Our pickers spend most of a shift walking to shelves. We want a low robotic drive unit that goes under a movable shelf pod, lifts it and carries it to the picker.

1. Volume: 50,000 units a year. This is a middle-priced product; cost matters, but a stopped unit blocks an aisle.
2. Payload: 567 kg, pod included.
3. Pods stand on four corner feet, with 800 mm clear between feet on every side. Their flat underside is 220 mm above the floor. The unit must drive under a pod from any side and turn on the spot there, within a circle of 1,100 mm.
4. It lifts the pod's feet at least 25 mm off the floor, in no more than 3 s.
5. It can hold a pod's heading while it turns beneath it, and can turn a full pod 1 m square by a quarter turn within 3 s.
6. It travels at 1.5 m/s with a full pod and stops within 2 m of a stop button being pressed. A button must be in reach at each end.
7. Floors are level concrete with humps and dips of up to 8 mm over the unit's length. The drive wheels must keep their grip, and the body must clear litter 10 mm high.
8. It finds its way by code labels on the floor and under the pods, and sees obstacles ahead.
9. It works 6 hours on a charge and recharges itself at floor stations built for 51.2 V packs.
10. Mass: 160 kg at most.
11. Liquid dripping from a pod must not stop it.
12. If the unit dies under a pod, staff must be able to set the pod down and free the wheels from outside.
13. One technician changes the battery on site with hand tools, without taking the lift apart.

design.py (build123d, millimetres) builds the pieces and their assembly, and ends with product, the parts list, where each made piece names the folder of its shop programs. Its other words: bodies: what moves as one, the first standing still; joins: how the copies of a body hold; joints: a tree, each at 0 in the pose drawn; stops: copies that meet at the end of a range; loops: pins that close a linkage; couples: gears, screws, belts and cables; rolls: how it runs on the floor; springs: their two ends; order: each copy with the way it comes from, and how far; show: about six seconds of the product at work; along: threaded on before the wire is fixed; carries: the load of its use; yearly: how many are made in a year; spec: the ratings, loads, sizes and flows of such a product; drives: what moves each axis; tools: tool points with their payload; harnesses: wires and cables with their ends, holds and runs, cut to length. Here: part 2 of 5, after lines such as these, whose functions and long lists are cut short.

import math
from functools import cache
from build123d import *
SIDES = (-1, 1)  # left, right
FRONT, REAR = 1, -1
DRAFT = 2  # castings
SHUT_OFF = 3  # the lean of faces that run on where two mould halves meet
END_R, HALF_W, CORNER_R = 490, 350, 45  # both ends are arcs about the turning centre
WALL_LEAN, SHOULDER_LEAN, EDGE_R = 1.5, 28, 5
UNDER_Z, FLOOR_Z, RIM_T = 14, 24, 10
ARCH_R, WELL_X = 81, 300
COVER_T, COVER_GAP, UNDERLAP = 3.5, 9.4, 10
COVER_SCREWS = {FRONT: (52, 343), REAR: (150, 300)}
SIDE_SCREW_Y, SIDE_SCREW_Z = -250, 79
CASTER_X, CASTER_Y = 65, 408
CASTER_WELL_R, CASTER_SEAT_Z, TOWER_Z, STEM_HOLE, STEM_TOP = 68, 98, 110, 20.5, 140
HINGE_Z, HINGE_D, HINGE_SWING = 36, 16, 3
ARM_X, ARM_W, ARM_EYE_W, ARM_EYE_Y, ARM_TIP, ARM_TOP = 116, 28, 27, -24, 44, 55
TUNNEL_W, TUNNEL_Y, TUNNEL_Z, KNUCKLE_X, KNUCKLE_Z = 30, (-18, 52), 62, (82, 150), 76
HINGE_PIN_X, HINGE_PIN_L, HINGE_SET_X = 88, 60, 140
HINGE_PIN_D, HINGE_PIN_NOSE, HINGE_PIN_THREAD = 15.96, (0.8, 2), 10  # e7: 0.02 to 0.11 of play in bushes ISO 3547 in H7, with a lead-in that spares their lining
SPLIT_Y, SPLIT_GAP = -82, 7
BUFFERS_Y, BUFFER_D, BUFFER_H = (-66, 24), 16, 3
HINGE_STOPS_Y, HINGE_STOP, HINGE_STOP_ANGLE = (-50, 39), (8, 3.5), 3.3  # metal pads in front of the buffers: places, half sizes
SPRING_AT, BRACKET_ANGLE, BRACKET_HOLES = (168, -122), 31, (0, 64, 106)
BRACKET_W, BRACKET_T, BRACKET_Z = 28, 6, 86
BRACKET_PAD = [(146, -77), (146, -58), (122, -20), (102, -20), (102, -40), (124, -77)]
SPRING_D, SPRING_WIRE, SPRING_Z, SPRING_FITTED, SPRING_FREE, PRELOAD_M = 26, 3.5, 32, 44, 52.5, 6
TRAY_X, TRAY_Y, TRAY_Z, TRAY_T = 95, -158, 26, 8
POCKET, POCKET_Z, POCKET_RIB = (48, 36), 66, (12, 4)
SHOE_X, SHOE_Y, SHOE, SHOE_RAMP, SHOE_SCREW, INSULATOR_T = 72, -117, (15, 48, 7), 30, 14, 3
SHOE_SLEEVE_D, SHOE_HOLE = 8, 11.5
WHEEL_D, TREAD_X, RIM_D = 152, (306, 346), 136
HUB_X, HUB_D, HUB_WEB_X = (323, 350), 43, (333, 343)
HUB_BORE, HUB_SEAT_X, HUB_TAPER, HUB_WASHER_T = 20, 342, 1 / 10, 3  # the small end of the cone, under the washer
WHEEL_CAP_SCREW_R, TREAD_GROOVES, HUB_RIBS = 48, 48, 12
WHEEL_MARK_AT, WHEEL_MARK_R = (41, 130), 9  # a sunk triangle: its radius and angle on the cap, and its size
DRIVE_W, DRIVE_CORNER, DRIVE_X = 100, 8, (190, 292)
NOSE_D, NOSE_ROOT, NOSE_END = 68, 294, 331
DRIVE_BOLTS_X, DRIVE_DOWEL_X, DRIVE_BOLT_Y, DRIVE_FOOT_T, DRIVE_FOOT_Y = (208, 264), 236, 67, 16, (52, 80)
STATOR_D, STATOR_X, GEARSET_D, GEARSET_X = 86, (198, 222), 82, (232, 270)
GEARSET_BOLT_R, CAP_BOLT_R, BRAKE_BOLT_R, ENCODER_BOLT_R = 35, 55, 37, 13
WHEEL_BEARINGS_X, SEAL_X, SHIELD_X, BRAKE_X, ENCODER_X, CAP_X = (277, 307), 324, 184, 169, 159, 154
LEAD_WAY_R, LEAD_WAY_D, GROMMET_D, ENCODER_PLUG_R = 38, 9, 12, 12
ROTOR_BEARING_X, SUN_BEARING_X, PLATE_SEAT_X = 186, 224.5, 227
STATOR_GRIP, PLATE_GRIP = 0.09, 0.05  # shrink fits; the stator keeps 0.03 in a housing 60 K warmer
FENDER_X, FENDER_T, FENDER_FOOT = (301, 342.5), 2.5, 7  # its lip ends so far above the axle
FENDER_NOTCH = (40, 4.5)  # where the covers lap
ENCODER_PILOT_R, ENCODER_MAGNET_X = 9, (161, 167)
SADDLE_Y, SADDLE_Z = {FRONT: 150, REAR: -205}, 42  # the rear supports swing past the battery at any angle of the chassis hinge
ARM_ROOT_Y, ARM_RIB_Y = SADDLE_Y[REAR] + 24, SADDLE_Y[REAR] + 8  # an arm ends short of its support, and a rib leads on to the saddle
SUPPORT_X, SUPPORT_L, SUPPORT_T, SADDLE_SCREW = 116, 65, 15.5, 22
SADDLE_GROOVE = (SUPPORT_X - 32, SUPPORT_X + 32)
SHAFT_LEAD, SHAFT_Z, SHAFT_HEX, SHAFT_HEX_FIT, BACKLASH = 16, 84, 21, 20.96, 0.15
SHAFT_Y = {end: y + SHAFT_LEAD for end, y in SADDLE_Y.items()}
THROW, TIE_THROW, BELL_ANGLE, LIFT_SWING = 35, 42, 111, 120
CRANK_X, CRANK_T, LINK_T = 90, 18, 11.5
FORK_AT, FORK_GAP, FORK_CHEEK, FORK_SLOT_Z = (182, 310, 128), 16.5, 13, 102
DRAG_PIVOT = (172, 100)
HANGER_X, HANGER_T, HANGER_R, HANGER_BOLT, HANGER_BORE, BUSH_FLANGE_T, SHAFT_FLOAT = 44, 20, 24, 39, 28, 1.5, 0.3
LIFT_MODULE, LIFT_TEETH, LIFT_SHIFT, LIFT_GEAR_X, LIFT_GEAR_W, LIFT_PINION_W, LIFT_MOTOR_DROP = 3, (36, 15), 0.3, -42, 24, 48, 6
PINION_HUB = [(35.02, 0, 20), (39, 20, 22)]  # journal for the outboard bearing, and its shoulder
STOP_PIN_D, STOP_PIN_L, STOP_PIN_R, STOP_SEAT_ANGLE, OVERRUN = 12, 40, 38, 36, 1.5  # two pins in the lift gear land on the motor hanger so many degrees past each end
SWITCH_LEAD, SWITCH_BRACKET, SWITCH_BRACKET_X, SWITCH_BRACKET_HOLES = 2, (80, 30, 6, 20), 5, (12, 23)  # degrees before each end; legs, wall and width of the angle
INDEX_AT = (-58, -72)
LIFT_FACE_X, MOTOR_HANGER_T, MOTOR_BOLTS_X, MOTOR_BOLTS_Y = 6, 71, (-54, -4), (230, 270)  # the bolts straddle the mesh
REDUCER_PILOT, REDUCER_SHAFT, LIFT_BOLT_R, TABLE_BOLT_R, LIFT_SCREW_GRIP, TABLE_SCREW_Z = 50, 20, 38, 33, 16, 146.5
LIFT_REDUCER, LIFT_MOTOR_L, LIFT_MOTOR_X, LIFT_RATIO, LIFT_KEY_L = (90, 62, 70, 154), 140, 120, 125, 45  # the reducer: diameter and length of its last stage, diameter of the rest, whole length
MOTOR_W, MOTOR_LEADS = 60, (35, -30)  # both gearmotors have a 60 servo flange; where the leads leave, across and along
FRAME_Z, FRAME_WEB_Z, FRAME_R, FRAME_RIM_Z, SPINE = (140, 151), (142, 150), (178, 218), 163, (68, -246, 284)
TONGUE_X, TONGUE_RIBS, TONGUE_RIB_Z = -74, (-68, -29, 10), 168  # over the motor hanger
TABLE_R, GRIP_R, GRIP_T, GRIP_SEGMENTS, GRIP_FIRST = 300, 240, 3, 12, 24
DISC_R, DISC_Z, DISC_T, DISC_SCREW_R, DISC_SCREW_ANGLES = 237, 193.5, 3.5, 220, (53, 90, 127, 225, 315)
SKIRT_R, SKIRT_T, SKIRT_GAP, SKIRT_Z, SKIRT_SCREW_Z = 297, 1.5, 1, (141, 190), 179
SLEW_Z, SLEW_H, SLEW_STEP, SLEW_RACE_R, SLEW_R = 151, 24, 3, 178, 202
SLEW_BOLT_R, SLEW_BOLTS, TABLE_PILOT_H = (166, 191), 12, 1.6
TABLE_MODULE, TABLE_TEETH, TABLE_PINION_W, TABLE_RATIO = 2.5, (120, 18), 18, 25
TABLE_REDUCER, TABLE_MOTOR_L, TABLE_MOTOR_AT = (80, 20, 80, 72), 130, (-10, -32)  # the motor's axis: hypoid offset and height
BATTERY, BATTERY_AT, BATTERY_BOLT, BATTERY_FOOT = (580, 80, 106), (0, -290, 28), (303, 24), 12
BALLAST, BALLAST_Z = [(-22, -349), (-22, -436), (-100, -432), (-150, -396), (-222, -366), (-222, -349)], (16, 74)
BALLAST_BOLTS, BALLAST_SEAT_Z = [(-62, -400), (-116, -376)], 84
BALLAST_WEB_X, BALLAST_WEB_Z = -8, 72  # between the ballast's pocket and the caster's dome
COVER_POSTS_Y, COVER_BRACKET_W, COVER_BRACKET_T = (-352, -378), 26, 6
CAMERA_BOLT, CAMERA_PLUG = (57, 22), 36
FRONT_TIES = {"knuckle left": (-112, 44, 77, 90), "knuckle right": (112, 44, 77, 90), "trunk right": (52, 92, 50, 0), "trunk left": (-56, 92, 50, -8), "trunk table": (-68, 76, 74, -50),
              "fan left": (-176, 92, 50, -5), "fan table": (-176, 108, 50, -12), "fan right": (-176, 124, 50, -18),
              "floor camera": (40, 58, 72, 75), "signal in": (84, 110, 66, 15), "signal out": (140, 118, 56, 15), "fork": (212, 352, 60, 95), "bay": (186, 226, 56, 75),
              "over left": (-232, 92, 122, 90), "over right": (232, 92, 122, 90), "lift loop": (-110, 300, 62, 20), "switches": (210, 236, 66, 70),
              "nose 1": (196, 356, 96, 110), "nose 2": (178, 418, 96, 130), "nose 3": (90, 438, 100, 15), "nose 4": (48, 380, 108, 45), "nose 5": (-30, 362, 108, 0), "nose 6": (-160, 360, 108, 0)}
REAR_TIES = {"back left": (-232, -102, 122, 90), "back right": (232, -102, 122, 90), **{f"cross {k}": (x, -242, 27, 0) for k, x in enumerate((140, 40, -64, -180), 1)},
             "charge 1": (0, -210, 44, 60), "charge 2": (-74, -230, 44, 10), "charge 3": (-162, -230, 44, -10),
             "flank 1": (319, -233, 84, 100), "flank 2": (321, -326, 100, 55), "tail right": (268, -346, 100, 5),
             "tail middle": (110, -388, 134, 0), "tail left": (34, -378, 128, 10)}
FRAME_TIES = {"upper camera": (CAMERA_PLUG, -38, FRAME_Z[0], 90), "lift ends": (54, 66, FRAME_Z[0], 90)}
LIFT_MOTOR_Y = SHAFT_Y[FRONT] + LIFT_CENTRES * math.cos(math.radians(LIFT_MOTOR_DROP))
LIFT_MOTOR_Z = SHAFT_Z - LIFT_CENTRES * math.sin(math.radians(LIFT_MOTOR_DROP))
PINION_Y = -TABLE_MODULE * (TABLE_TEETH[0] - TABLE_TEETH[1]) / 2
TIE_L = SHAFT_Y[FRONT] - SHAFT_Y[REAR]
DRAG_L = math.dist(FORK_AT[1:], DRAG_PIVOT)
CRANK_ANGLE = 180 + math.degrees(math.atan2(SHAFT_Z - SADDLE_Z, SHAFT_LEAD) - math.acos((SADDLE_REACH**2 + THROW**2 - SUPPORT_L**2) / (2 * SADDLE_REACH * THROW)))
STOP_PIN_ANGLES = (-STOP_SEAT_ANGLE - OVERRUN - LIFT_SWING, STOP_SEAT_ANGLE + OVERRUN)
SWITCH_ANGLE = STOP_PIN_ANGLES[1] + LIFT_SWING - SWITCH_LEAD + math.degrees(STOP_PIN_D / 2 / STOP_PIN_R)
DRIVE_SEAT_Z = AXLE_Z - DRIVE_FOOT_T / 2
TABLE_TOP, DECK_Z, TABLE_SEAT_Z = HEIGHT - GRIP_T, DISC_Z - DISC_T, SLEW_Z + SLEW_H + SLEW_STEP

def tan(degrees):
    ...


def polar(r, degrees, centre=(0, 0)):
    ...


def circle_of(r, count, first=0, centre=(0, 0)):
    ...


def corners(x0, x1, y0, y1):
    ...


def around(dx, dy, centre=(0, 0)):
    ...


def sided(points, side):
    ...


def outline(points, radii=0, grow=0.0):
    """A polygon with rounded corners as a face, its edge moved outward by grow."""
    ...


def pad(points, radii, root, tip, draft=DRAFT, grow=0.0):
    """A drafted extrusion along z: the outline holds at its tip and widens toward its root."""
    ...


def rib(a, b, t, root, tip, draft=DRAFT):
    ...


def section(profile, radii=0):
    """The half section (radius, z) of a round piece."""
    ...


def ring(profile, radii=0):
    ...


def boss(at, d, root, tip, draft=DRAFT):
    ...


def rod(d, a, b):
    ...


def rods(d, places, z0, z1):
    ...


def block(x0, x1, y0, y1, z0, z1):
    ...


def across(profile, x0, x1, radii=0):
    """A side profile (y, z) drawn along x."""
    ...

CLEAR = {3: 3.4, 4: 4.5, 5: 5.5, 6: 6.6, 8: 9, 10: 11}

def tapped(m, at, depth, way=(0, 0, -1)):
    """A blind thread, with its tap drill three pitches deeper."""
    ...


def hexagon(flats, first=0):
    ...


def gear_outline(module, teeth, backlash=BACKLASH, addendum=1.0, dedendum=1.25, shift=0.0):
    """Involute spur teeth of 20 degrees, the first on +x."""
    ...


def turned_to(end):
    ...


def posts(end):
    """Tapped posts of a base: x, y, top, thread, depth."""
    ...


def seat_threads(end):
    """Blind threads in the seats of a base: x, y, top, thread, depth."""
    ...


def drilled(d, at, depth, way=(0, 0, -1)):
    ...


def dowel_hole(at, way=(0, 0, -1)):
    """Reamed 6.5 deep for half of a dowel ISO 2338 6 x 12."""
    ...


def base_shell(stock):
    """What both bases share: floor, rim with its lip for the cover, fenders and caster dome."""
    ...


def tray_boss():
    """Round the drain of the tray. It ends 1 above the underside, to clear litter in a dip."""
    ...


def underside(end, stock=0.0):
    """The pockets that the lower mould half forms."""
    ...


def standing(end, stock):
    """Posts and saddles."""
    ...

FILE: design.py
def fork(side):
    """The two upright cheeks that hold a drag link, and the web between them."""
    x, y, z = FORK_AT
    profile = across([(y - 21, 20), (y + 30, 20), (y + 18, z + 22), (y - 18, z + 22)], -300, 300, [0, 0, 14, 10])
    cheeks = [pad(sided(corners(x + s * (FORK_GAP / 2 - 1), x + s * (FORK_GAP / 2 + FORK_CHEEK - 0.6), y - 50, y + 40), side), 0, 20, z + 23, 1) & profile for s in SIDES]
    return cheeks + [pad(around(14, 4, (side * x, y + 10)), 0, 20, z - 30)]


@cache
def front_casting(stock=0.0):
    with BuildPart() as part:
        add(base_shell(stock))
        add(pad(around(*POCKET), 10, 20, POCKET_Z - 6, 35, 6))
        add(pad(around(POCKET[0] + 15, POCKET[1] + 8), 10, 20, POCKET_Z + stock))
        add(pad(corners(-TRAY_X, TRAY_X, TRAY_Y, SPLIT_Y + 8), [18, 18, 0, 0], 20, TRAY_Z + TRAY_T + 4))
        add(tray_boss())
        add(pad(corners(7 - TRAY_X, TRAY_X - 7, TRAY_Y + 7, SPLIT_Y - 2), [11, 11, 4, 4], 60, TRAY_Z + TRAY_T), mode=Mode.SUBTRACT)
        for side in SIDES:
            add(pad(sided(corners(*KNUCKLE_X, SPLIT_Y + 2.6, 62), side), 6, 20, KNUCKLE_Z))
            add(pad(sided(BRACKET_PAD, side), 6, KNUCKLE_Z - 1, BRACKET_Z + stock))
            add(pad(around(6, 6, (side * HINGE_SET_X, 0)), 5.5, KNUCKLE_Z - 1, KNUCKLE_Z + 2, 10, 2))
            add([boss((side * x, fore * DRIVE_BOLT_Y), d, 20, DRIVE_SEAT_Z + stock) for fore in SIDES for x, d in zip((*DRIVE_BOLTS_X, DRIVE_DOWEL_X), (23, 23, 15))])
            add([rib((side * 140, y), (side * (WELL_X - 4), y), 10, 20, 54) for y in (-DRIVE_BOLT_Y, DRIVE_BOLT_Y)])
            add([rib((side * 134, 55), (side * 156, 140), 10, 20, 43), rib((side * 155, 132), (side * 166, 296), 10, 20, 34)])
            add(fork(side))
        add([rib((-146, 92), (146, 92), 10, 20, 46), rib((-166, 331), (166, 331), 9, 20, 50), rib((-90, SADDLE_Y[FRONT] - 22), (90, SADDLE_Y[FRONT] - 22), 9, 20, 36)])
        add([rib((-160, y), (160, y), 8, 20, 28) for y in (206, 286)])
        add([rib((side * 198, 334), (side * 333, 349), 8, 20, 44) for side in SIDES] + [rib((0, 412), (166, 332), 9, 20, 47)])
        add(pad(around(MOTOR_W / 2 + 4, 40, (LIFT_MOTOR_X, 355)), 0, 60, 36, 20), mode=Mode.SUBTRACT)  # the ribs dip under the lift motor
        add(standing(FRONT, stock))
        for pocket in underside(FRONT, stock):
            add(pocket, mode=Mode.SUBTRACT)
    return part.part


def under_roof(reach, angle):
    """The height on an arm, so far from the hinge, that meets the tunnel's roof at this angle."""
    swing = math.radians(angle)
    return HINGE_Z + (TUNNEL_Z - HINGE_Z - reach * math.sin(swing)) / math.cos(swing)


def buffer_z(y):
    return under_roof(abs(y) + 0.42 * BUFFER_D, HINGE_SWING) - BUFFER_H


def hinge_stop_z(y):
    return under_roof(abs(y) + HINGE_STOP[1], HINGE_STOP_ANGLE)


def rear_edge():
    """The room that the rear base leaves for the front one."""
    y, x = SPLIT_Y - SPLIT_GAP, TRAY_X + 5
    half = [(x, TRAY_Y - SPLIT_GAP), (x, y), (WELL_X + 1, y), (WELL_X + 1, 120)]
    return pad(half + sided(half[::-1], -1), [22, 0, 0, 0, 0, 0, 0, 22], 120, UNDER_Z - 1)


@cache
def rear_casting(stock=0.0):
    edge = SPLIT_Y - SPLIT_GAP
    with BuildPart() as part:
        add(turned_to(REAR) * base_shell(stock))
        add(rear_edge(), mode=Mode.SUBTRACT)
        for side in SIDES:
            inner, outer = ARM_X - ARM_W / 2, ARM_X + ARM_W / 2
            add(pad(sided([(inner, ARM_TIP), (outer, ARM_TIP), (outer, -150), (outer - 12, ARM_ROOT_Y), (inner, ARM_ROOT_Y)], side), [6, 6, 20, 4, 4], UNDER_Z, ARM_TOP))
            add([boss((side * ARM_X, y), BUFFER_D + 2, ARM_TOP - 2, buffer_z(y) + stock, 5) for y in BUFFERS_Y])
            add([pad(around(*HINGE_STOP, (side * ARM_X, y)), 2, ARM_TOP - 2, hinge_stop_z(y) + stock) for y in HINGE_STOPS_Y])
            add([rib((side * 125, edge - 7), (side * (HALF_W - 6), edge - 7), 8, 20, 62), rib((side * 176, -130), (side * 186, -222), 9, 20, 56), rib((side * 122, -160), (side * 144, ARM_RIB_Y), 12, 20, 40)])
            add(pad(sided(corners(SPRING_AT[0] - 22, SPRING_AT[0] + 22, SPRING_AT[1] - 22, edge - 8), side), [21.5, 21.5, 0, 0], 20, 64))
            add(boss((side * SPRING_AT[0], SPRING_AT[1]), SPRING_D + 1, 70, SPRING_Z), mode=Mode.SUBTRACT)
            add([rib((side * x, edge - 8), (side * x, -338), 8, 20, 27) for x in (236, 290)] + [rib((side * 186, y), (side * 340, y), 8, 20, 27.5) for y in (-232, -336)])
            add(pad(sided(corners(HALF_W - 20, HALF_W - COVER_T - 0.6, SIDE_SCREW_Y - 5, SIDE_SCREW_Y + 8), side), 3, 20, SIDE_SCREW_Z + 5, WALL_LEAN))
        add([rib((-105, TRAY_Y - SPLIT_GAP - 6), (105, TRAY_Y - SPLIT_GAP - 6), 8, 20, 44), rib((-90, SADDLE_Y[REAR]), (90, SADDLE_Y[REAR]), 10, 20, 40)])
        add([rib((-234, BATTERY_AT[1] + dy), (234, BATTERY_AT[1] + dy), 10, 20, 27.7) for dy in (-26, 26)])
        add(pad(BALLAST, 8, 20, BALLAST_Z[1] + 8, DRAFT, 9))
        add(rib((BALLAST_WEB_X, -CASTER_Y - 28), (BALLAST_WEB_X, -CASTER_Y + 38), 14, 20, BALLAST_WEB_Z))
        add([boss(at, 22, BALLAST_Z[1] + 4, BALLAST_SEAT_Z + stock, 5) for at in BALLAST_BOLTS])
        add(standing(REAR, stock))
        for pocket in underside(REAR, stock):
            add(pocket, mode=Mode.SUBTRACT)
    return part.part


def base_cuts(end):
    """What is machined alike in both bases: saddles, threads and the holes of the tie mounts."""
    y, ties = SADDLE_Y[end], FRONT_TIES if end == FRONT else REAR_TIES
    groove = Solid.revolve(outline(corners(SADDLE_GROOVE[0] - 8, SADDLE_GROOVE[1] + 8, 0, 8), [0, 0, 7.99, 7.99]), 360, Axis.X)
    saddles = [Pos((side - 1) * SUPPORT_X, y, SADDLE_Z) * Rot(90, 0, 0) * groove for side in SIDES]
    slots = [block(side * SUPPORT_X - FORK_GAP / 2, side * SUPPORT_X + FORK_GAP / 2, y - 15, y + 15, FLOOR_Z + 1, 60) for side in SIDES]
    holes = [tapped(m, (x, y, z), depth) for x, y, z, m, depth in posts(end) + seat_threads(end)] + [drilled(5, (x, y, z), 7) for x, y, z, _ in ties.values()]
    return saddles, slots, holes + rods(STEM_HOLE, [(-end * CASTER_X, end * CASTER_Y)], CASTER_SEAT_Z, TOWER_Z)


DRIVE_DOWELS = [(side * DRIVE_DOWEL_X, fore * DRIVE_BOLT_Y) for side in SIDES for fore in SIDES]
SHOE_SCREWS = [(side * SHOE_X, SHOE_Y + fore * SHOE_SCREW) for side in SIDES for fore in SIDES]


def make_front_base():
    fork_x, fork_y, fork_z = FORK_AT
    with BuildPart() as part:
        add(front_casting())
        for cuts in base_cuts(FRONT):
            add(cuts, mode=Mode.SUBTRACT)
        add([pad(corners(side * ARM_X - TUNNEL_W / 2, side * ARM_X + TUNNEL_W / 2, TUNNEL_Y[0] - 20, TUNNEL_Y[1]), 10, 10, TUNNEL_Z, 0) for side in SIDES]
            + [block(side * fork_x - FORK_GAP / 2, side * fork_x + FORK_GAP / 2, fork_y - 45, fork_y + 30, FORK_SLOT_Z, 160) for side in SIDES], mode=Mode.SUBTRACT)
        add([drilled(HINGE_D, (side * 156, 0, HINGE_Z), 156 - HINGE_PIN_X + 1, (-side, 0, 0)) for side in SIDES]
            + [rod(16, (side * (fork_x - 25), fork_y, fork_z), (side * (fork_x + 25), fork_y, fork_z)) for side in SIDES]
            + [dowel_hole((x, y, DRIVE_SEAT_Z)) for x, y in DRIVE_DOWELS] + rods(SHOE_HOLE, SHOE_SCREWS, TRAY_Z, TRAY_Z + TRAY_T), mode=Mode.SUBTRACT)
        add(rods(8, [(side * HINGE_SET_X, 0) for side in SIDES], HINGE_Z, KNUCKLE_Z + 2), mode=Mode.SUBTRACT)
    return part.part


def make_rear_base():
    with BuildPart() as part:
        add(rear_casting())
        for cuts in base_cuts(REAR):
            add(cuts, mode=Mode.SUBTRACT)
        add([pad(corners(side * ARM_X + s * ARM_EYE_W / 2, side * ARM_X + s * (ARM_EYE_W / 2 + 22), ARM_EYE_Y - 10, 70), 10, 10, 70, 0) for side in SIDES for s in SIDES], mode=Mode.SUBTRACT)
        add([rod(HINGE_D + 2, (side * (ARM_X - 20), 0, HINGE_Z), (side * (ARM_X + 20), 0, HINGE_Z)) for side in SIDES]
            + [tapped(4, (side * (HALF_W - COVER_T), SIDE_SCREW_Y, SIDE_SCREW_Z), 10, (-side, 0, 0)) for side in SIDES]
            + rods(CLEAR[8], BALLAST_BOLTS, BALLAST_Z[1], BALLAST_SEAT_Z), mode=Mode.SUBTRACT)
    return part.part


def ballast_casting():
    with BuildPart() as part:
        add(pad(BALLAST, 8, *BALLAST_Z))
        fillet(part.edges().group_by(Axis.Z)[-1], 3)
    return part.part


def make_ballast():
    with BuildPart() as part:
        add(ballast_casting())
        add([tapped(8, (x, y, BALLAST_Z[1]), 18) for x, y in BALLAST_BOLTS], mode=Mode.SUBTRACT)
    return part.part


HINGE_PIN = [(HINGE_PIN_D, 0, HINGE_PIN_L)]


def make_hinge_pin():
    """The thread in its outer end takes a puller."""
    with BuildPart() as part:
        revolve(section(stepped(HINGE_PIN, nose=HINGE_PIN_NOSE)), Axis.Z)
        add(tapped(8, (0, 0, HINGE_PIN_L), HINGE_PIN_THREAD), mode=Mode.SUBTRACT)
    return part.part


def make_spring_bracket():
    """A flat bar; the preload screw runs in the thread at its origin."""
    with BuildPart() as part:
        with BuildSketch():
            SlotCenterPoint((BRACKET_HOLES[2] / 2, 0), (0, 0), BRACKET_W)
            Circle(PRELOAD_M / 2, mode=Mode.SUBTRACT)
            with Locations([(x, 0) for x in BRACKET_HOLES[1:]]):
                Circle(CLEAR[8] / 2, mode=Mode.SUBTRACT)
        extrude(amount=BRACKET_T)
    return part.part


SPRING_SEAT = [(0, -5), (7.5, -5), (8.5, -4), (8.5, -0.4), (8.9, 0), (12.6, 0), (13, 0.4), (13, 3.6), (12.6, 4), (4, 4), (3.4, 3), (0, 3)]


def make_spring_seat():
    with BuildPart() as part:
        revolve(section(SPRING_SEAT), Axis.Z)
    return part.part


COVER_BRACKET_HOLES = [-y - COVER_SCREWS[REAR][1] for y in COVER_POSTS_Y]


def make_cover_bracket():
    """Reaches over the battery to a screw of the rear cover."""
    with BuildPart() as part:
        with BuildSketch():
            SlotCenterPoint((COVER_BRACKET_HOLES[1] / 2, 0), (0, 0), COVER_BRACKET_W)
            Circle(6 / 2, mode=Mode.SUBTRACT)
            with Locations([(x, 0) for x in COVER_BRACKET_HOLES]):
                Circle(CLEAR[6] / 2, mode=Mode.SUBTRACT)
        extrude(amount=COVER_BRACKET_T)
    return part.part


def make_contact_shoe():
    w, length, t = SHOE
    with BuildPart() as part:
        with BuildSketch(Plane.YZ):
            Trapezoid(length + t * tan(SHOE_RAMP), t, 90 - SHOE_RAMP, rotation=180)
        extrude(amount=w / 2, both=True)
        with Locations([(0, fore * SHOE_SCREW) for fore in SIDES]):
            Hole(5 / 2)
    return part.part


def make_shoe_insulator():
    places = [(0, fore * SHOE_SCREW) for fore in SIDES]
    with BuildPart() as part:
        add(pad(around(11, 28), 10, 0, INSULATOR_T, 1))
        add([boss(at, SHOE_HOLE - 0.4, INSULATOR_T, INSULATOR_T + TRAY_T / 2 - 0.2, 1) for at in places])
        add([boss(at, SHOE_SLEEVE_D + 0.2, 0, INSULATOR_T + TRAY_T / 2, 0.6) for at in places], mode=Mode.SUBTRACT)
    return part.part


# ---------------------------------------------------------------- wheel module: z along the axle, y up

def drive_section():
    w, c = DRIVE_W / 2, DRIVE_W / 2 - DRIVE_CORNER
    return [(w, -c), (w, c), (c, w), (-c, w), (-w, c), (-w, -c), (-c, -w), (c, -w)]


CAP_BOLTS, GEARSET_BOLTS, BRAKE_BOLTS = circle_of(CAP_BOLT_R, 4, 45), circle_of(GEARSET_BOLT_R, 4, 45), circle_of(BRAKE_BOLT_R, 3, 30)
ENCODER_BOLTS, WHEEL_CAP_SCREWS = circle_of(ENCODER_BOLT_R, 2), circle_of(WHEEL_CAP_SCREW_R, 3, 90)
BEARINGS_END, FENDER_SCREWS = WHEEL_BEARINGS_X[1] + 15, CAP_BOLTS[:2]
HOUSING_BORE = [(STATOR_D / 2 + 0.6, DRIVE_X[0]), (STATOR_D / 2, DRIVE_X[0] + 0.6), (STATOR_D / 2, PLATE_SEAT_X), (GEARSET_D / 2, PLATE_SEAT_X), (GEARSET_D / 2, GEARSET_X[1]),
                (27, GEARSET_X[1]), (26, GEARSET_X[1] + 1), (26, BEARINGS_END), (22, BEARINGS_END), (22, SEAL_X)]  # stator and bearing plate, gear set, two bearings 6205
SEAL_BORE = [(22, SEAL_X), (23.5, SEAL_X), (23.5, NOSE_END - 0.6), (24.1, NOSE_END)]  # DIN 3760 seal 35 x 47 x 7


def housing_casting(stock=0.0):
    first, last = DRIVE_X
    with BuildPart() as part:
        add(pad(drive_section(), 3, first - stock, last, 1.1, (first - last) * tan(1.1)))
        add(pad(around(DRIVE_FOOT_Y[1] - 1, DRIVE_FOOT_T / 2 + 1), 0, first - stock, DRIVE_BOLTS_X[1] + 14, 1.1))
        add(boss((0, 0), NOSE_D + 5, last - 1, NOSE_ROOT, 10))
        add(boss((0, 0), NOSE_D + 2 * stock, last - 1, NOSE_END + stock, 1.1 if stock else 0))
    return part.part


def make_drive_housing():
    with BuildPart() as part:
        add(housing_casting())
        add([block(side * DRIVE_FOOT_Y[0], side * 90, up * DRIVE_FOOT_T / 2, up * 20, DRIVE_X[0] - 1, DRIVE_X[1]) for side in SIDES for up in SIDES], mode=Mode.SUBTRACT)
        revolve(section([(0, DRIVE_X[0]), *HOUSING_BORE, *SEAL_BORE[1:], (0, NOSE_END)]), Axis.Z, mode=Mode.SUBTRACT)
        add([rod(d, (side * DRIVE_BOLT_Y, -10, z), (side * DRIVE_BOLT_Y, 10, z)) for side in SIDES for z, d in [(DRIVE_DOWEL_X, 6), *[(z, CLEAR[10]) for z in DRIVE_BOLTS_X]]], mode=Mode.SUBTRACT)
        add([tapped(5, (x, y, DRIVE_X[0]), 12, (0, 0, 1)) for x, y in CAP_BOLTS] + [tapped(5, (x, y, GEARSET_X[1]), 14, (0, 0, 1)) for x, y in GEARSET_BOLTS], mode=Mode.SUBTRACT)
        add([tapped(4, (x, y, DRIVE_X[1]), 10) for x, y in FENDER_SCREWS], mode=Mode.SUBTRACT)
    return part.part


SHIELD_SPIGOT = (STATOR_D / 2 - 0.04, DRIVE_X[0] + 1.8)  # radius and height
SHIELD_SEAT = (28 / 2, ROTOR_BEARING_X + 8, ROTOR_BEARING_X + 10)  # for a bearing 6001, which the brake's spigot holds against the shoulder


def shield_casting(stock=0.0):
    face, (spigot, tip), (seat, floor, top) = DRIVE_X[0], SHIELD_SPIGOT, SHIELD_SEAT
    with BuildPart() as part:
        add(pad(drive_section(), 3, SHIELD_X, face + stock, 2, -0.2))
        add(boss((0, 0), 2 * (spigot + stock), face, tip, 6 * stock))
        revolve(section([(0, face), (38.6, face), (38.8, tip), (0, tip)]), Axis.Z, mode=Mode.SUBTRACT)
        add(boss((0, 0), 37, face, top, 3))
        mouth = [(seat - stock, SHIELD_X)] if stock else [(seat + 0.4, SHIELD_X), (seat, SHIELD_X + 0.4)]
        revolve(section([(0, SHIELD_X), *mouth, (seat - 2 * stock, floor - stock), (11.6, floor - stock), (11.5, top), (0, top)]), Axis.Z, mode=Mode.SUBTRACT)
        add(boss((0, LEAD_WAY_R), LEAD_WAY_D, face + 3, SHIELD_X, 3.5), mode=Mode.SUBTRACT)
    return part.part


def make_end_shield():
    with BuildPart() as part:
        add(shield_casting())
        add(rods(CLEAR[5], CAP_BOLTS, SHIELD_X, DRIVE_X[0]) + rods(4, BRAKE_BOLTS, SHIELD_X, DRIVE_X[0]), mode=Mode.SUBTRACT)
    return part.part


PLATE_R, PLATE_BACK_X, PLATE_SEAT = (STATOR_D + PLATE_GRIP) / 2, GEARSET_X[0] - 0.2, (24 / 2, SUN_BEARING_X + 6.3)  # the seat lets a bearing 6901 float


def plate_casting(stock=0.0):
    face, web, (seat, floor) = STATOR_X[1] - stock, PLATE_SEAT_X + 1.5, PLATE_SEAT
    rim = [(PLATE_R + 1.4 * stock, PLATE_SEAT_X), (PLATE_R + stock, face)]
    mouth = [(seat - stock, SUN_BEARING_X)] if stock else [(seat + 0.5, SUN_BEARING_X), (seat, SUN_BEARING_X + 0.5)]
    with BuildPart() as part:
        revolve(section([(10.4, PLATE_BACK_X), (40.2, PLATE_BACK_X), (40.7, PLATE_SEAT_X), *rim, (38.3, face), (38, web), (17, web), (16.8, SUN_BEARING_X), *mouth,
                         (seat - 1.5 * stock, floor - stock), (10.5, floor - stock)], [0] * 6 + [0.8, 0.8] + [0] * (3 + len(mouth))), Axis.Z)
    return part.part


def make_bearing_plate():
    """Carries the rotor's second bearing and shuts the gear room; it is shrunk in against the housing's shoulder, and the stator behind it."""
    return plate_casting()


def cap_body(depth):
    """The motor cap's outside less depth, with its corners set back for four screws."""
    body = pad(drive_section(), 6, SHIELD_X, CAP_X + depth, 2, (CAP_X - SHIELD_X) * tan(2) - depth)
    near = CAP_BOLTS[0][0] - 5
    return body.cut(*[Rot(0, 0, 90 * k) * pad(corners(near, 70, near, 70), 5, CAP_X - 1, SHIELD_X - 4 + 2 * depth, 2, depth) for k in range(4)])


def make_motor_cap():
    with BuildPart() as part:
        add(cap_body(0))
        add(cap_body(2.5), mode=Mode.SUBTRACT)
        add([boss(at, CLEAR[5], SHIELD_X - 4, SHIELD_X, 5) for at in CAP_BOLTS], mode=Mode.SUBTRACT)
        add([rod(GROMMET_D, (0, LEAD_WAY_R, CAP_X), (0, LEAD_WAY_R, CAP_X + 3)), pad(around(7, 5.5, (0, ENCODER_PLUG_R)), 1.5, CAP_X, CAP_X + 3, 0)], mode=Mode.SUBTRACT)
    return part.part


def stepped(steps, lead=0.5, stock=None, nose=None):
    """The outline (radius, z) of a shaft from its (diameter, from, to, and a cone's taper), with a chamfer on each outer corner. stock: by diameter, for grinding. nose: a larger lead-in (across, along) at both ends."""
    points = []
    for k, (d, z0, z1, *taper) in enumerate(steps):
        more = (stock or {}).get(d, 0)
        r, c = d / 2 + more, lead + more
        points += [(r - c, z0), (r, z0 + c)] if k == 0 or steps[k - 1][0] < d else [(r, z0)]
        r -= sum(taper) * (z1 - z0) / 2
        points += [(r, z1 - c), (r - c, z1)] if k == len(steps) - 1 or steps[k + 1][0] < d else [(r, z1)]
    first, last = steps[0][1], steps[-1][2]
    if nose:
        points[:2] = [(steps[0][0] / 2 - nose[0], first), (points[1][0], first + nose[1])]
        points[-2:] = [(points[-2][0], last - nose[1]), (steps[-1][0] / 2 - nose[0], last)]
    return [(0, first), *points, (0, last)]


KEYS = {20: (6, 6, 16, 3.5, 2.8), 30: (8, 7, 22, 4, 3.3)}  # DIN 6885 by shaft: width, height, length, depth in the shaft, depth in the hub


def key_seat(d, z, height=10, length=None):
    """A key's outline, lying on +x of a shaft with its middle at z."""
    w, _, usual, deep, _ = KEYS[d]
    return across(around(w / 2, (length or usual) / 2, (0, z)), d / 2 - deep, d / 2 - deep + height, w / 2)


def keyed_bore(d, z0, z1):
    w, deep = KEYS[d][0], KEYS[d][4]
    return [ring([(0, z0), (d / 2, z0), (d / 2, z1 - 0.5), (d / 2 + 0.5, z1), (0, z1)]), block(0, d / 2 + deep, -w / 2, w / 2, z0, z1)]


def cone_d(z):
    return HUB_BORE + (HUB_SEAT_X - z) * HUB_TAPER


WHEEL_SHAFT = [(22, 255, 275), (25.01, 275, WHEEL_BEARINGS_X[0] + 15), (31, WHEEL_BEARINGS_X[0] + 15, WHEEL_BEARINGS_X[1]), (25.01, WHEEL_BEARINGS_X[1], BEARINGS_END),
               (cone_d(BEARINGS_END), BEARINGS_END, HUB_SEAT_X - 1, HUB_TAPER)]  # the cone carries the torque, the key backs it
WHEEL_HEX, WHEEL_HEX_FIT, WHEEL_HEX_L, WHEEL_KEY_X = 19, 18.94, 16, 332
ROTOR_SHAFT = [(4.96, *ENCODER_MAGNET_X), (10, ENCODER_MAGNET_X[1], ROTOR_BEARING_X), (12.01, ROTOR_BEARING_X, ROTOR_BEARING_X + 8), (16, ROTOR_BEARING_X + 8, 197), (20.04, 197, STATOR_X[1]),
               (24, STATOR_X[1], SUN_BEARING_X - 1), (15, SUN_BEARING_X - 1, SUN_BEARING_X), (12.01, SUN_BEARING_X, SUN_BEARING_X + 6), (10, SUN_BEARING_X + 6, 249)]
ROTOR_FLATS, ROTOR_FLAT_R = [(ENCODER_MAGNET_X[1], SHIELD_X - 1), (GEARSET_X[0] - 1, 249)], 4.2


def make_wheel_shaft():
    first, last = WHEEL_SHAFT[0][1], WHEEL_SHAFT[-1][2]
    with BuildPart() as part:
        revolve(section(stepped(WHEEL_SHAFT)), Axis.Z)
        with BuildSketch(Plane.XY.offset(first)):
            Circle(20)
            Polygon(*hexagon(WHEEL_HEX_FIT), align=None, mode=Mode.SUBTRACT)
        extrude(amount=WHEEL_HEX_L, mode=Mode.SUBTRACT)
        add([key_seat(HUB_BORE, WHEEL_KEY_X), tapped(8, (0, 0, last), 16)], mode=Mode.SUBTRACT)
    return part.part


def make_rotor_shaft():
    with BuildPart() as part:
        revolve(section(stepped(ROTOR_SHAFT)), Axis.Z)
        add([block(ROTOR_FLAT_R, 8, -8, 8, *span) for span in ROTOR_FLATS], mode=Mode.SUBTRACT)
    return part.part

def hub_pockets():
    """Between the ribs of a wheel's outer face."""
    shape = [(27, -2.6), (52, -6), (52, 6), (27, 2.6)]
    return [Rot(0, 0, (k + 0.5) * 360 / HUB_RIBS) * pad(shape, [2.4, 3, 3, 2.4], HUB_WEB_X[1] + 3, HUB_WEB_X[1] - 4.5, 6) for k in range(HUB_RIBS)]


HUB_INSIDE, HUB_SEAL_R, HUB_RECESS_R = [(RIM_D / 2 - 7, TREAD_X[0]), (RIM_D / 2 - 8.5, HUB_WEB_X[0])], 17.5, 13


def make_wheel_hub():
    with BuildPart() as part:
        revolve(section([(cone_d(HUB_X[0]) / 2, HUB_X[0]), (HUB_SEAL_R - 1, HUB_X[0]), (HUB_SEAL_R, HUB_X[0] + 1), (HUB_SEAL_R, HUB_WEB_X[0]), *HUB_INSIDE[::-1], (RIM_D / 2, TREAD_X[0]), (RIM_D / 2, HUB_WEB_X[1]), (HUB_D / 2, HUB_WEB_X[1]),
                         (HUB_D / 2, HUB_X[1] - 1), (HUB_D / 2 - 1, HUB_X[1]), (HUB_RECESS_R, HUB_X[1]), (HUB_RECESS_R, HUB_SEAT_X), (HUB_BORE / 2, HUB_SEAT_X)], [0] * 4 + [4] + [0] * 9), Axis.Z)
        add(hub_pockets(), mode=Mode.SUBTRACT)
        add([block(0, HUB_BORE / 2 + KEYS[HUB_BORE][4], -3, 3, *HUB_X)] + rods(4, WHEEL_CAP_SCREWS, *HUB_WEB_X), mode=Mode.SUBTRACT)
    return part.part


def make_tyre():
    """Polyurethane, 92 Shore A, moulded on its hub."""
    middle = sum(TREAD_X) / 2
    with BuildPart() as part:
        revolve(section(corners(RIM_D / 2, WHEEL_D / 2, *TREAD_X), [0, 4, 4, 0]), Axis.Z)
        with BuildSketch(Plane.XY.offset(TREAD_X[0])):
            with PolarLocations(WHEEL_D / 2, TREAD_GROOVES, 180 / TREAD_GROOVES):
                Rectangle(2.4, 1.6)
        extrude(amount=TREAD_X[1] - TREAD_X[0], mode=Mode.SUBTRACT)
        revolve(section([(WHEEL_D / 2 - 0.8, middle), (WHEEL_D / 2 + 0.8, middle - 2.4), (WHEEL_D / 2 + 0.8, middle + 2.4)]), Axis.Z, mode=Mode.SUBTRACT)
    return part.part


def make_wheel_cap():
    z0, z1 = HUB_WEB_X[1], TREAD_X[1]
    with BuildPart() as part:
        revolve(section([(HUB_D / 2 + 0.6, z0), (RIM_D / 2 - 0.4, z0), (RIM_D / 2 - 0.5, z1), (HUB_D / 2 + 0.8, z1)], [0, 0, 1.5, 1]), Axis.Z)
        with Locations([(x, y, z1) for x, y in WHEEL_CAP_SCREWS]):
            CounterSinkHole(CLEAR[4] / 2, 4.48, z1 - z0, 90)
        add(pad(circle_of(WHEEL_MARK_R, 3, WHEEL_MARK_AT[1], polar(*WHEEL_MARK_AT)), 1, z1 + 1, z1 - 0.5, 5), mode=Mode.SUBTRACT)
    return part.part


def fender_body(depth):
    """A drum round the wheel, open outward, with two wells for its screws; less depth."""
    (wall, lip), r = FENDER_X, ARCH_R + FENDER_T - depth
    drum = ring([(0, wall + depth), (r, wall + depth), (r + (lip - wall) * tan(1), lip + depth), (0, lip + depth)], [0, 4 - depth, 0, 0])
    body = drum.fuse(*[boss(at, 14 - 2 * depth, wall + depth + 1, DRIVE_X[1] + depth, 3) for at in FENDER_SCREWS]).solid()
    back = body.faces().filter_by(Plane.XY).group_by(Axis.Z)[1][0]
    return body.fillet(FENDER_T / 2 + depth, [edge for root in back.inner_wires() for edge in root.edges()])


def above_fender_foot():
    return pad(corners(-100, 100, FENDER_FOOT, 100), 0, FENDER_X[1] + 1, DRIVE_X[1] - 1, SHUT_OFF, (DRIVE_X[1] - 1 - FENDER_X[1]) * tan(SHUT_OFF))


def fender_notch():
    return pad(around(FENDER_NOTCH[0] / 2, 10, (0, ARCH_R)), 0, FENDER_X[1] + 1, FENDER_X[1] - FENDER_NOTCH[1], 15)


def make_fender():
    """Keeps what the tyre throws off the boards."""
    with BuildPart() as part:
        add(fender_body(0) & above_fender_foot())
        add([fender_body(FENDER_T), fender_notch()], mode=Mode.SUBTRACT)
        add([boss((0, 0), NOSE_D + 2, DRIVE_X[1], TREAD_X[0])] + [boss(at, CLEAR[4], DRIVE_X[1], DRIVE_X[1] + FENDER_T) for at in FENDER_SCREWS], mode=Mode.SUBTRACT)
    return part.part


# ---------------------------------------------------------------- lift: links and cranks lie flat about z = 0, the forging's parting

FORGE_DRAFT, LEAD_IN = 5, 0.5
LINKS = {"support": (SUPPORT_L, 29, 17, SUPPORT_T, 18), "drag": (DRAG_L, 29, 20, SUPPORT_T, 18), "tie": (TIE_L, 23, 11, LINK_T, 14)}  # centres, eye, shank, thickness, bore


def eye(at, d, t):
    r = d / 2
    return Pos(*at) * ring([(0, -t / 2), (r, -t / 2), (r + t / 2 * tan(FORGE_DRAFT), 0), (r, t / 2), (0, t / 2)])


def shank(a, b, wa, wb, t):
    """A forged bar from a to b, wa and wb wide at its ends, with rounded edges."""
    def cross(at, w):
        bulge = w / 2 + t / 2 * tan(FORGE_DRAFT)
        face = outline([(-t / 2, -w / 2), (0, -bulge), (t / 2, -w / 2), (t / 2, w / 2), (0, bulge), (-t / 2, w / 2)], [2, 0, 2, 2, 0, 2])
        return (Plane(at, x_dir=(0, 0, 1), z_dir=Vector(b) - Vector(a)) * face).outer_wire()
    return Solid.make_loft([cross(a, wa), cross(b, wb)], ruled=True)


def link_forging(kind, stock=0.0):
    length, d, w, t, _ = LINKS[kind]
    with BuildPart() as part:
        add(shank((0, 0), (length, 0), w, w, t - 2))
        add([eye((x, 0), d - 2 * stock * tan(FORGE_DRAFT), t + 2 * stock) for x in (0, length)])
    return part.part


def link(kind):
    length, _, _, t, bore = LINKS[kind]
    with BuildPart() as part:
        add(link_forging(kind))
        with Locations((0, 0, t / 2), (length, 0, t / 2)):
            CounterSinkHole(bore / 2, bore / 2 + LEAD_IN, t, 90)
    return part.part


def make_support():
    return link("support")


def make_drag_link():
    return link("drag")


def make_tie_link():
    return link("tie")


CRANK_PINS = [((THROW, 0), 28, 12), (polar(TIE_THROW, -BELL_ANGLE), 23, 10)]  # place, eye, thread


def crank_forging(stock=0.0):
    less, t = 2 * stock * tan(FORGE_DRAFT), CRANK_T + 2 * stock
    with BuildPart() as part:
        add([eye((0, 0), 38 - less, t)] + [eye(at, d - less, t) for at, d, _ in CRANK_PINS])
        add([shank((0, 0), at, 33, d - 4, CRANK_T - 2) for at, d, _ in CRANK_PINS])
    return part.part


def make_crank():
    with BuildPart() as part:
        add(crank_forging())
        extrude(outline(hexagon(SHAFT_HEX)), CRANK_T, both=True, mode=Mode.SUBTRACT)
        for at, _, thread in CRANK_PINS:
            with Locations(at):
                Hole(thread / 2)
    return part.part


SHAFT_END = CRANK_X + CRANK_T - 0.5
SHAFT_SHOULDER, SHAFT_NOSE = HANGER_X - BUSH_FLANGE_T - SHAFT_FLOAT, (3, 2)  # the nose leads the hexagon into its crank
CROSS_SHAFT = [(24.98, -SHAFT_END, -SHAFT_SHOULDER), (30.04, -SHAFT_SHOULDER, SHAFT_SHOULDER), (24.98, SHAFT_SHOULDER, SHAFT_END)]
LIFT_KEY_X = LIFT_GEAR_X + LIFT_GEAR_W / 2


def make_cross_shaft():
    with BuildPart() as part:
        revolve(section(stepped(CROSS_SHAFT, nose=SHAFT_NOSE)), Axis.Z)
        for side in SIDES:
            with BuildSketch(Plane.XY.offset(side * CRANK_X)):
                Circle(20)
                Polygon(*hexagon(SHAFT_HEX_FIT), align=None, mode=Mode.SUBTRACT)
            extrude(amount=side * CRANK_T, mode=Mode.SUBTRACT)
        add([key_seat(30, LIFT_KEY_X)] + [tapped(8, (0, 0, side * SHAFT_END), 16, (0, 0, -side)) for side in SIDES], mode=Mode.SUBTRACT)
    return part.part


SADDLE_PIN, SADDLE_FLAT = [(15.97, -30, 30)], (5, 14)  # the flats' height over the axis, and where they begin


def make_saddle_pin():
    high, start = SADDLE_FLAT
    with BuildPart() as part:
        revolve(section(stepped(SADDLE_PIN)), Axis.Z)
        add([block(-9, 9, high, 9, side * start, side * 31) for side in SIDES], mode=Mode.SUBTRACT)
        add([rod(CLEAR[6], (0, -9, side * SADDLE_SCREW), (0, 9, side * SADDLE_SCREW)) for side in SIDES], mode=Mode.SUBTRACT)
    return part.part


HANGER_TOP, HANGER_FOOT, HANGER_END, HANGER_SPOT_D = FRAME_Z[0] - SHAFT_Z, 16, HANGER_BOLT + 9, 15
HANGER_POCKET, HANGER_WEB = around(15, 10, (0, 34)), 7
HANGER_HALF = [(HANGER_R, -HANGER_R - 2), (HANGER_R, HANGER_TOP - HANGER_FOOT), (HANGER_END, HANGER_TOP - HANGER_FOOT), (HANGER_END, HANGER_TOP)]
HANGER = (HANGER_HALF + sided(HANGER_HALF[::-1], -1), [23, 3, 2, 1, 1, 2, 3, 23])


def hanger_casting(profile, thickness, stock=0.0, pockets=()):
    points, radii = profile
    with BuildPart() as part:
        add(pad([(x, y + 1.5 if y == HANGER_TOP else y) for x, y in points], radii, -stock, thickness, 1.5))
        for pocket in pockets:
            add(pad(pocket, 4, thickness, HANGER_WEB, 4), mode=Mode.SUBTRACT)
        if not stock:
            split(bisect_by=Plane.XZ.offset(-HANGER_TOP))
    return part.part


def make_shaft_hanger():
    r = HANGER_BORE / 2  # H7, for a flanged bush ISO 3547 25 x 28
    with BuildPart() as part:
        add(hanger_casting(HANGER, HANGER_T, 0, [HANGER_POCKET]))
        revolve(section([(0, 0), (r + LEAD_IN, 0), (r, LEAD_IN), (r, HANGER_T), (0, HANGER_T)]), Axis.Z, mode=Mode.SUBTRACT)
        for d, top in [(CLEAR[8], HANGER_TOP), (HANGER_SPOT_D, HANGER_TOP - HANGER_FOOT)]:
            add([rod(d, (side * HANGER_BOLT, 30, HANGER_T / 2), (side * HANGER_BOLT, top, HANGER_T / 2)) for side in SIDES], mode=Mode.SUBTRACT)
        add(dowel_hole((0, HANGER_TOP, HANGER_T / 2), (0, -1, 0)), mode=Mode.SUBTRACT)
    return part.part


# About the front cross shaft, x backward and y up
MOTOR_HANGER = ([(-118, -50), (-34, -50), (-34, 29), (-51, 29), (-51, HANGER_TOP), (-118, HANGER_TOP)], [26, 26, 3, 3, 1, 1])
REDUCER_AT = (SHAFT_Y[FRONT] - LIFT_MOTOR_Y, LIFT_MOTOR_Z - SHAFT_Z)
LIFT_REDUCER_BOLTS = circle_of(LIFT_BOLT_R, 4, 45)
HANGER_CORE = corners(-93, -75, 27, 42)
GEAR_WINDOW, SCREW_WAY_D = (-60, 22, 50), 11  # the window's floor and its two cheeks
PINION_BORES = [(REDUCER_PILOT, 0), (53.6, LIFT_SCREW_GRIP), (54.96, MOTOR_HANGER_T - 20)]  # diameter and floor, bored in line: pilot, the pinion's way, needle bearing NA 4907
STOP_NOSE = corners(-40, -21, -19, 19)


def stop_seat(side):
    """A stop pin's place when it lands, and the flared way by which it comes."""
    at = polar(STOP_PIN_R, 180 - side * STOP_SEAT_ANGLE)
    return [at, *(polar(12, side * way, at) for way in (70 - STOP_SEAT_ANGLE, 92))]


def hanger_core():
    return pad(HANGER_CORE, 5, -3, MOTOR_HANGER_T, 1.5)


def motor_hanger_casting(stock=0.0):
    with BuildPart() as part:
        add(hanger_casting(MOTOR_HANGER, MOTOR_HANGER_T, stock))
        add(pad(STOP_NOSE, 2, -stock, GEAR_WINDOW[1] - 1, 1.5))
        add(hanger_core(), mode=Mode.SUBTRACT)
    return part.part


def make_motor_hanger():
    """A lantern that carries the lift pinion on both sides of the mesh."""
    (pilot, _), (way, step), (seat, floor) = [(d / 2, z) for d, z in PINION_BORES]
    top = MOTOR_HANGER_T
    with BuildPart() as part:
        add(motor_hanger_casting())
        with Locations(REDUCER_AT):
            add(ring([(0, 0), (pilot + LEAD_IN, 0), (pilot, LEAD_IN), (pilot, step), (way, step), (way, floor), (seat, floor), (seat, top - LEAD_IN), (seat + LEAD_IN, top), (0, top)]), mode=Mode.SUBTRACT)
            with Locations([(x, y, top) for x, y in LIFT_REDUCER_BOLTS]):
                CounterBoreHole(CLEAR[6] / 2, SCREW_WAY_D / 2, top - LIFT_SCREW_GRIP)
        add(block(GEAR_WINDOW[0], 0, -60, 60, *GEAR_WINDOW[1:]), mode=Mode.SUBTRACT)
        add([pad(stop_seat(side), 0.01, 0, GEAR_WINDOW[1] + 1, 0, STOP_PIN_D / 2) for side in SIDES], mode=Mode.SUBTRACT)
        add([tapped(8, on_motor_hanger(*at), 18, (0, -1, 0)) for at in MOTOR_BOLTS] + [dowel_hole(on_motor_hanger(*at), (0, -1, 0)) for at in MOTOR_DOWELS], mode=Mode.SUBTRACT)
    return part.part


def on_motor_hanger(x, y):
    return SHAFT_Y[FRONT] - y, HANGER_TOP, LIFT_FACE_X - x


LIFT_SWITCHES = [polar(STOP_PIN_R, side * SWITCH_ANGLE, (SHAFT_Y[FRONT], SHAFT_Z)) for side in SIDES]  # down and up: each sees the end of a stop pin
SWITCH_DROPS = [FRAME_Z[0] - z for _, z in LIFT_SWITCHES]


def make_switch_bracket():
    """A length of angle that holds the lift's end switches."""
    leg, foot, wall, width = SWITCH_BRACKET
    with BuildPart() as part:
        extrude(section([(0, 0), (foot, 0), (foot, wall), (wall, wall), (wall, leg), (0, leg)]), width / 2, both=True)
        add([rod(8, (0, 0, z), (wall, 0, z)) for z in SWITCH_DROPS] + rods(CLEAR[5], [(x, 0) for x in SWITCH_BRACKET_HOLES], 0, wall), mode=Mode.SUBTRACT)
    return part.part


def spur_gear(module, teeth, width, bore, shift=0.0, hub=(), pins=()):
    """hub: the steps of a journal below the teeth."""
    start = hub[-1][2] if hub else 0
    with BuildPart() as part:
        extrude(Pos(0, 0, start) * gear_outline(module, teeth, shift=shift), width - start, dir=(0, 0, 1))
        if hub:
            revolve(section(journal(hub)), Axis.Z)
        add(keyed_bore(bore, 0, width) + rods(STOP_PIN_D, pins, 0, width), mode=Mode.SUBTRACT)
    return part.part


def journal(hub, stock=None):
    d, _, end = hub[-1]
    return [*stepped(hub, stock=stock)[:-3], (d / 2, end), (0, end)]


STOP_PINS = [polar(STOP_PIN_R, angle - CRANK_ANGLE) for angle in STOP_PIN_ANGLES]


def make_lift_gear():
    return spur_gear(LIFT_MODULE, LIFT_TEETH[0], LIFT_GEAR_W, 30, -LIFT_SHIFT, pins=STOP_PINS)


def make_lift_pinion():
    return spur_gear(LIFT_MODULE, LIFT_TEETH[1], LIFT_PINION_W, REDUCER_SHAFT, LIFT_SHIFT, PINION_HUB)


def make_table_pinion():
    return spur_gear(TABLE_MODULE, TABLE_TEETH[1], TABLE_PINION_W, REDUCER_SHAFT)


HANGERS = [(side * (HANGER_X + HANGER_T / 2), SHAFT_Y[end]) for end in (FRONT, REAR) for side in SIDES]
HANGER_BOLTS = [(x, y + fore * HANGER_BOLT) for x, y in HANGERS for fore in SIDES]
UNDER_RIM = [at for at in HANGER_BOLTS if SLEW_R < math.hypot(*at) < FRAME_R[1]]
MOTOR_BOLTS, MOTOR_DOWELS = corners(*MOTOR_BOLTS_X, *MOTOR_BOLTS_Y), [(x, sum(MOTOR_BOLTS_Y) / 2) for x in MOTOR_BOLTS_X]
SWITCH_Y = LIFT_SWITCHES[0][0]
SWITCH_SCREWS = [(SWITCH_BRACKET_X + x, SWITCH_Y) for x in SWITCH_BRACKET_HOLES]
FRAME_DOWELS = HANGERS + MOTOR_DOWELS
SLEW_HOLES = [circle_of(r, SLEW_BOLTS, first) for r, first in zip(SLEW_BOLT_R, (15, 0))]
TABLE_REDUCER_BOLTS = circle_of(TABLE_BOLT_R, 4, 45, (0, PINION_Y))
LUG_X, LUG_Z = FORK_AT[0] - 8, DRAG_PIVOT[1] + 28  # the face that a drag link's shoulder screw seats on, and its top
TOOLING_HOLES = around(136, 24) + around(22, 78) + [(0, -232), (34, 244)]  # hold the casting for milling
FRAME_SEATS = [*[around(HANGER_T / 2 + 1, HANGER_END + 1, at) for at in HANGERS], *[around(11, 30, at) for at in MOTOR_DOWELS],
               around(SWITCH_BRACKET[1] / 2 + 1, SWITCH_BRACKET[3] / 2 + 1, (SWITCH_BRACKET_X + SWITCH_BRACKET[1] / 2, SWITCH_Y))]


@cache
def frame_casting(stock=0.0):
    """Parted at the top of its web."""
    under, top = FRAME_WEB_Z
    half, back, front = SPINE
    (inner, outer), seat = FRAME_R, FRAME_Z[1] + stock
    y, z = DRAG_PIVOT
    with BuildPart() as part:
        revolve(section([(inner + 0.3, under), (outer - 0.3, under), (outer, top), (outer - 0.6, FRAME_RIM_Z), (SLEW_R + 3, FRAME_RIM_Z), (SLEW_R + 2.5, FRAME_Z[1] + 5),
                         (SLEW_R - stock, FRAME_Z[1] + 5), (SLEW_R - 1.1 * stock, seat), (inner + 0.1, seat), (inner, top)]), Axis.Z)
        add([pad([(-half, back), (half, back), (half, 232), (22, front), (TONGUE_X, front), (TONGUE_X, 190), (-half, 172)], [12] * 5 + [0, 0], top, under), pad(around(inner + 10, 42), 0, top, under)])
        slope = across([(180, under), (front - 8, under), (front - 8, top + 6), (240, TONGUE_RIB_Z), (180, TONGUE_RIB_Z)], -100, 100)
        add([rib((x, math.sqrt((SLEW_R + 7) ** 2 - x**2)), (x, front - 10), 7, top, TONGUE_RIB_Z + 1) & slope for x in TONGUE_RIBS])
        add([pad(sided([(100, y), (140, y + 24), (LUG_X + 5, y + 24), (LUG_X + 5, 90)], side), 8, top, under) for side in SIDES])
        lug = across([(y - 21, under + 1), (y - 15, z - 15), (y + 15, z - 15), (y + 21, under + 1)], -200, 200, [0, 13, 13, 0])
        add([pad(sided(corners(LUG_X - 19, LUG_X + 1.5, y - 30, y + 30), side), 0, under + 1, z - 16, 1.5) & lug for side in SIDES])
        add([pad(points, 4, under + 1, FRAME_Z[0] - stock, 8) for points in FRAME_SEATS])
        add([boss((0, PINION_Y), TABLE_REDUCER[0] + 2, under + 1, FRAME_Z[0] - stock, 8)] + [boss(tie[:2], 16, under + 1, FRAME_Z[0] - stock, 8) for tie in FRAME_TIES.values()])
    return part.part


def make_lift_frame():
    y, z = DRAG_PIVOT
    z0, z1 = FRAME_Z
    with BuildPart() as part:
        add(frame_casting())
        add([block(side * LUG_X, side * 190, y - 30, y + 30, z - 20, LUG_Z) for side in SIDES], mode=Mode.SUBTRACT)
        add([rod(12, (side * (LUG_X - 25), y, z), (side * LUG_X, y, z)) for side in SIDES], mode=Mode.SUBTRACT)
        add(rods(8, [at for at in HANGER_BOLTS if at not in UNDER_RIM], z0, z1) + [tapped(8, (x, y, z0), 11, (0, 0, 1)) for x, y in UNDER_RIM] + rods(CLEAR[6], TOOLING_HOLES, z0, z1), mode=Mode.SUBTRACT)
        add(rods(8, SLEW_HOLES[1] + [INDEX_AT], z0, z1) + [dowel_hole((x, y, z0), (0, 0, 1)) for x, y in FRAME_DOWELS] + rods(5, [tie[:2] for tie in FRAME_TIES.values()], z0, z1)
            + rods(CLEAR[8], MOTOR_BOLTS, z0, z1) + rods(5, SWITCH_SCREWS, z0, z1) + rods(12, TABLE_REDUCER_BOLTS, TABLE_SCREW_Z, z1) + rods(REDUCER_PILOT, [(0, PINION_Y)], z0, z1)
            + rods(CLEAR[6], TABLE_REDUCER_BOLTS, z0, z1) + rods(4, around(*CAMERA_BOLT), z0, z1) + rods(16, [(CAMERA_PLUG, 0)], z0, z1), mode=Mode.SUBTRACT)
    return part.part


# ---------------------------------------------------------------- turntable

DISC_SCREWS, SKIRT_SCREWS = [polar(DISC_SCREW_R, angle) for angle in DISC_SCREW_ANGLES], [22.5 + 45 * k for k in range(8)]
TABLE_RIM_R, TABLE_RIM_Z, TABLE_PILOT_R, TABLE_UNDER = SKIRT_R - SKIRT_T, 172, SLEW_RACE_R - 0.1, DECK_Z - 8
TABLE_EDGES = [(TABLE_R, TABLE_TOP, 1, 1), (DISC_R + 2, TABLE_TOP, -1, 1), (TABLE_R, SKIRT_Z[1], 1, -1), (TABLE_RIM_R, TABLE_RIM_Z, 1, -1)]  # cut edges that are broken


def edge_break(r, z, out, up):
    """What a chamfer takes from a round edge; out and up are the ways that its two faces look."""
    return ring([(r - out * (LEAD_IN + 1), z + up), (r + out, z + up), (r + out, z - up * (LEAD_IN + 1))])
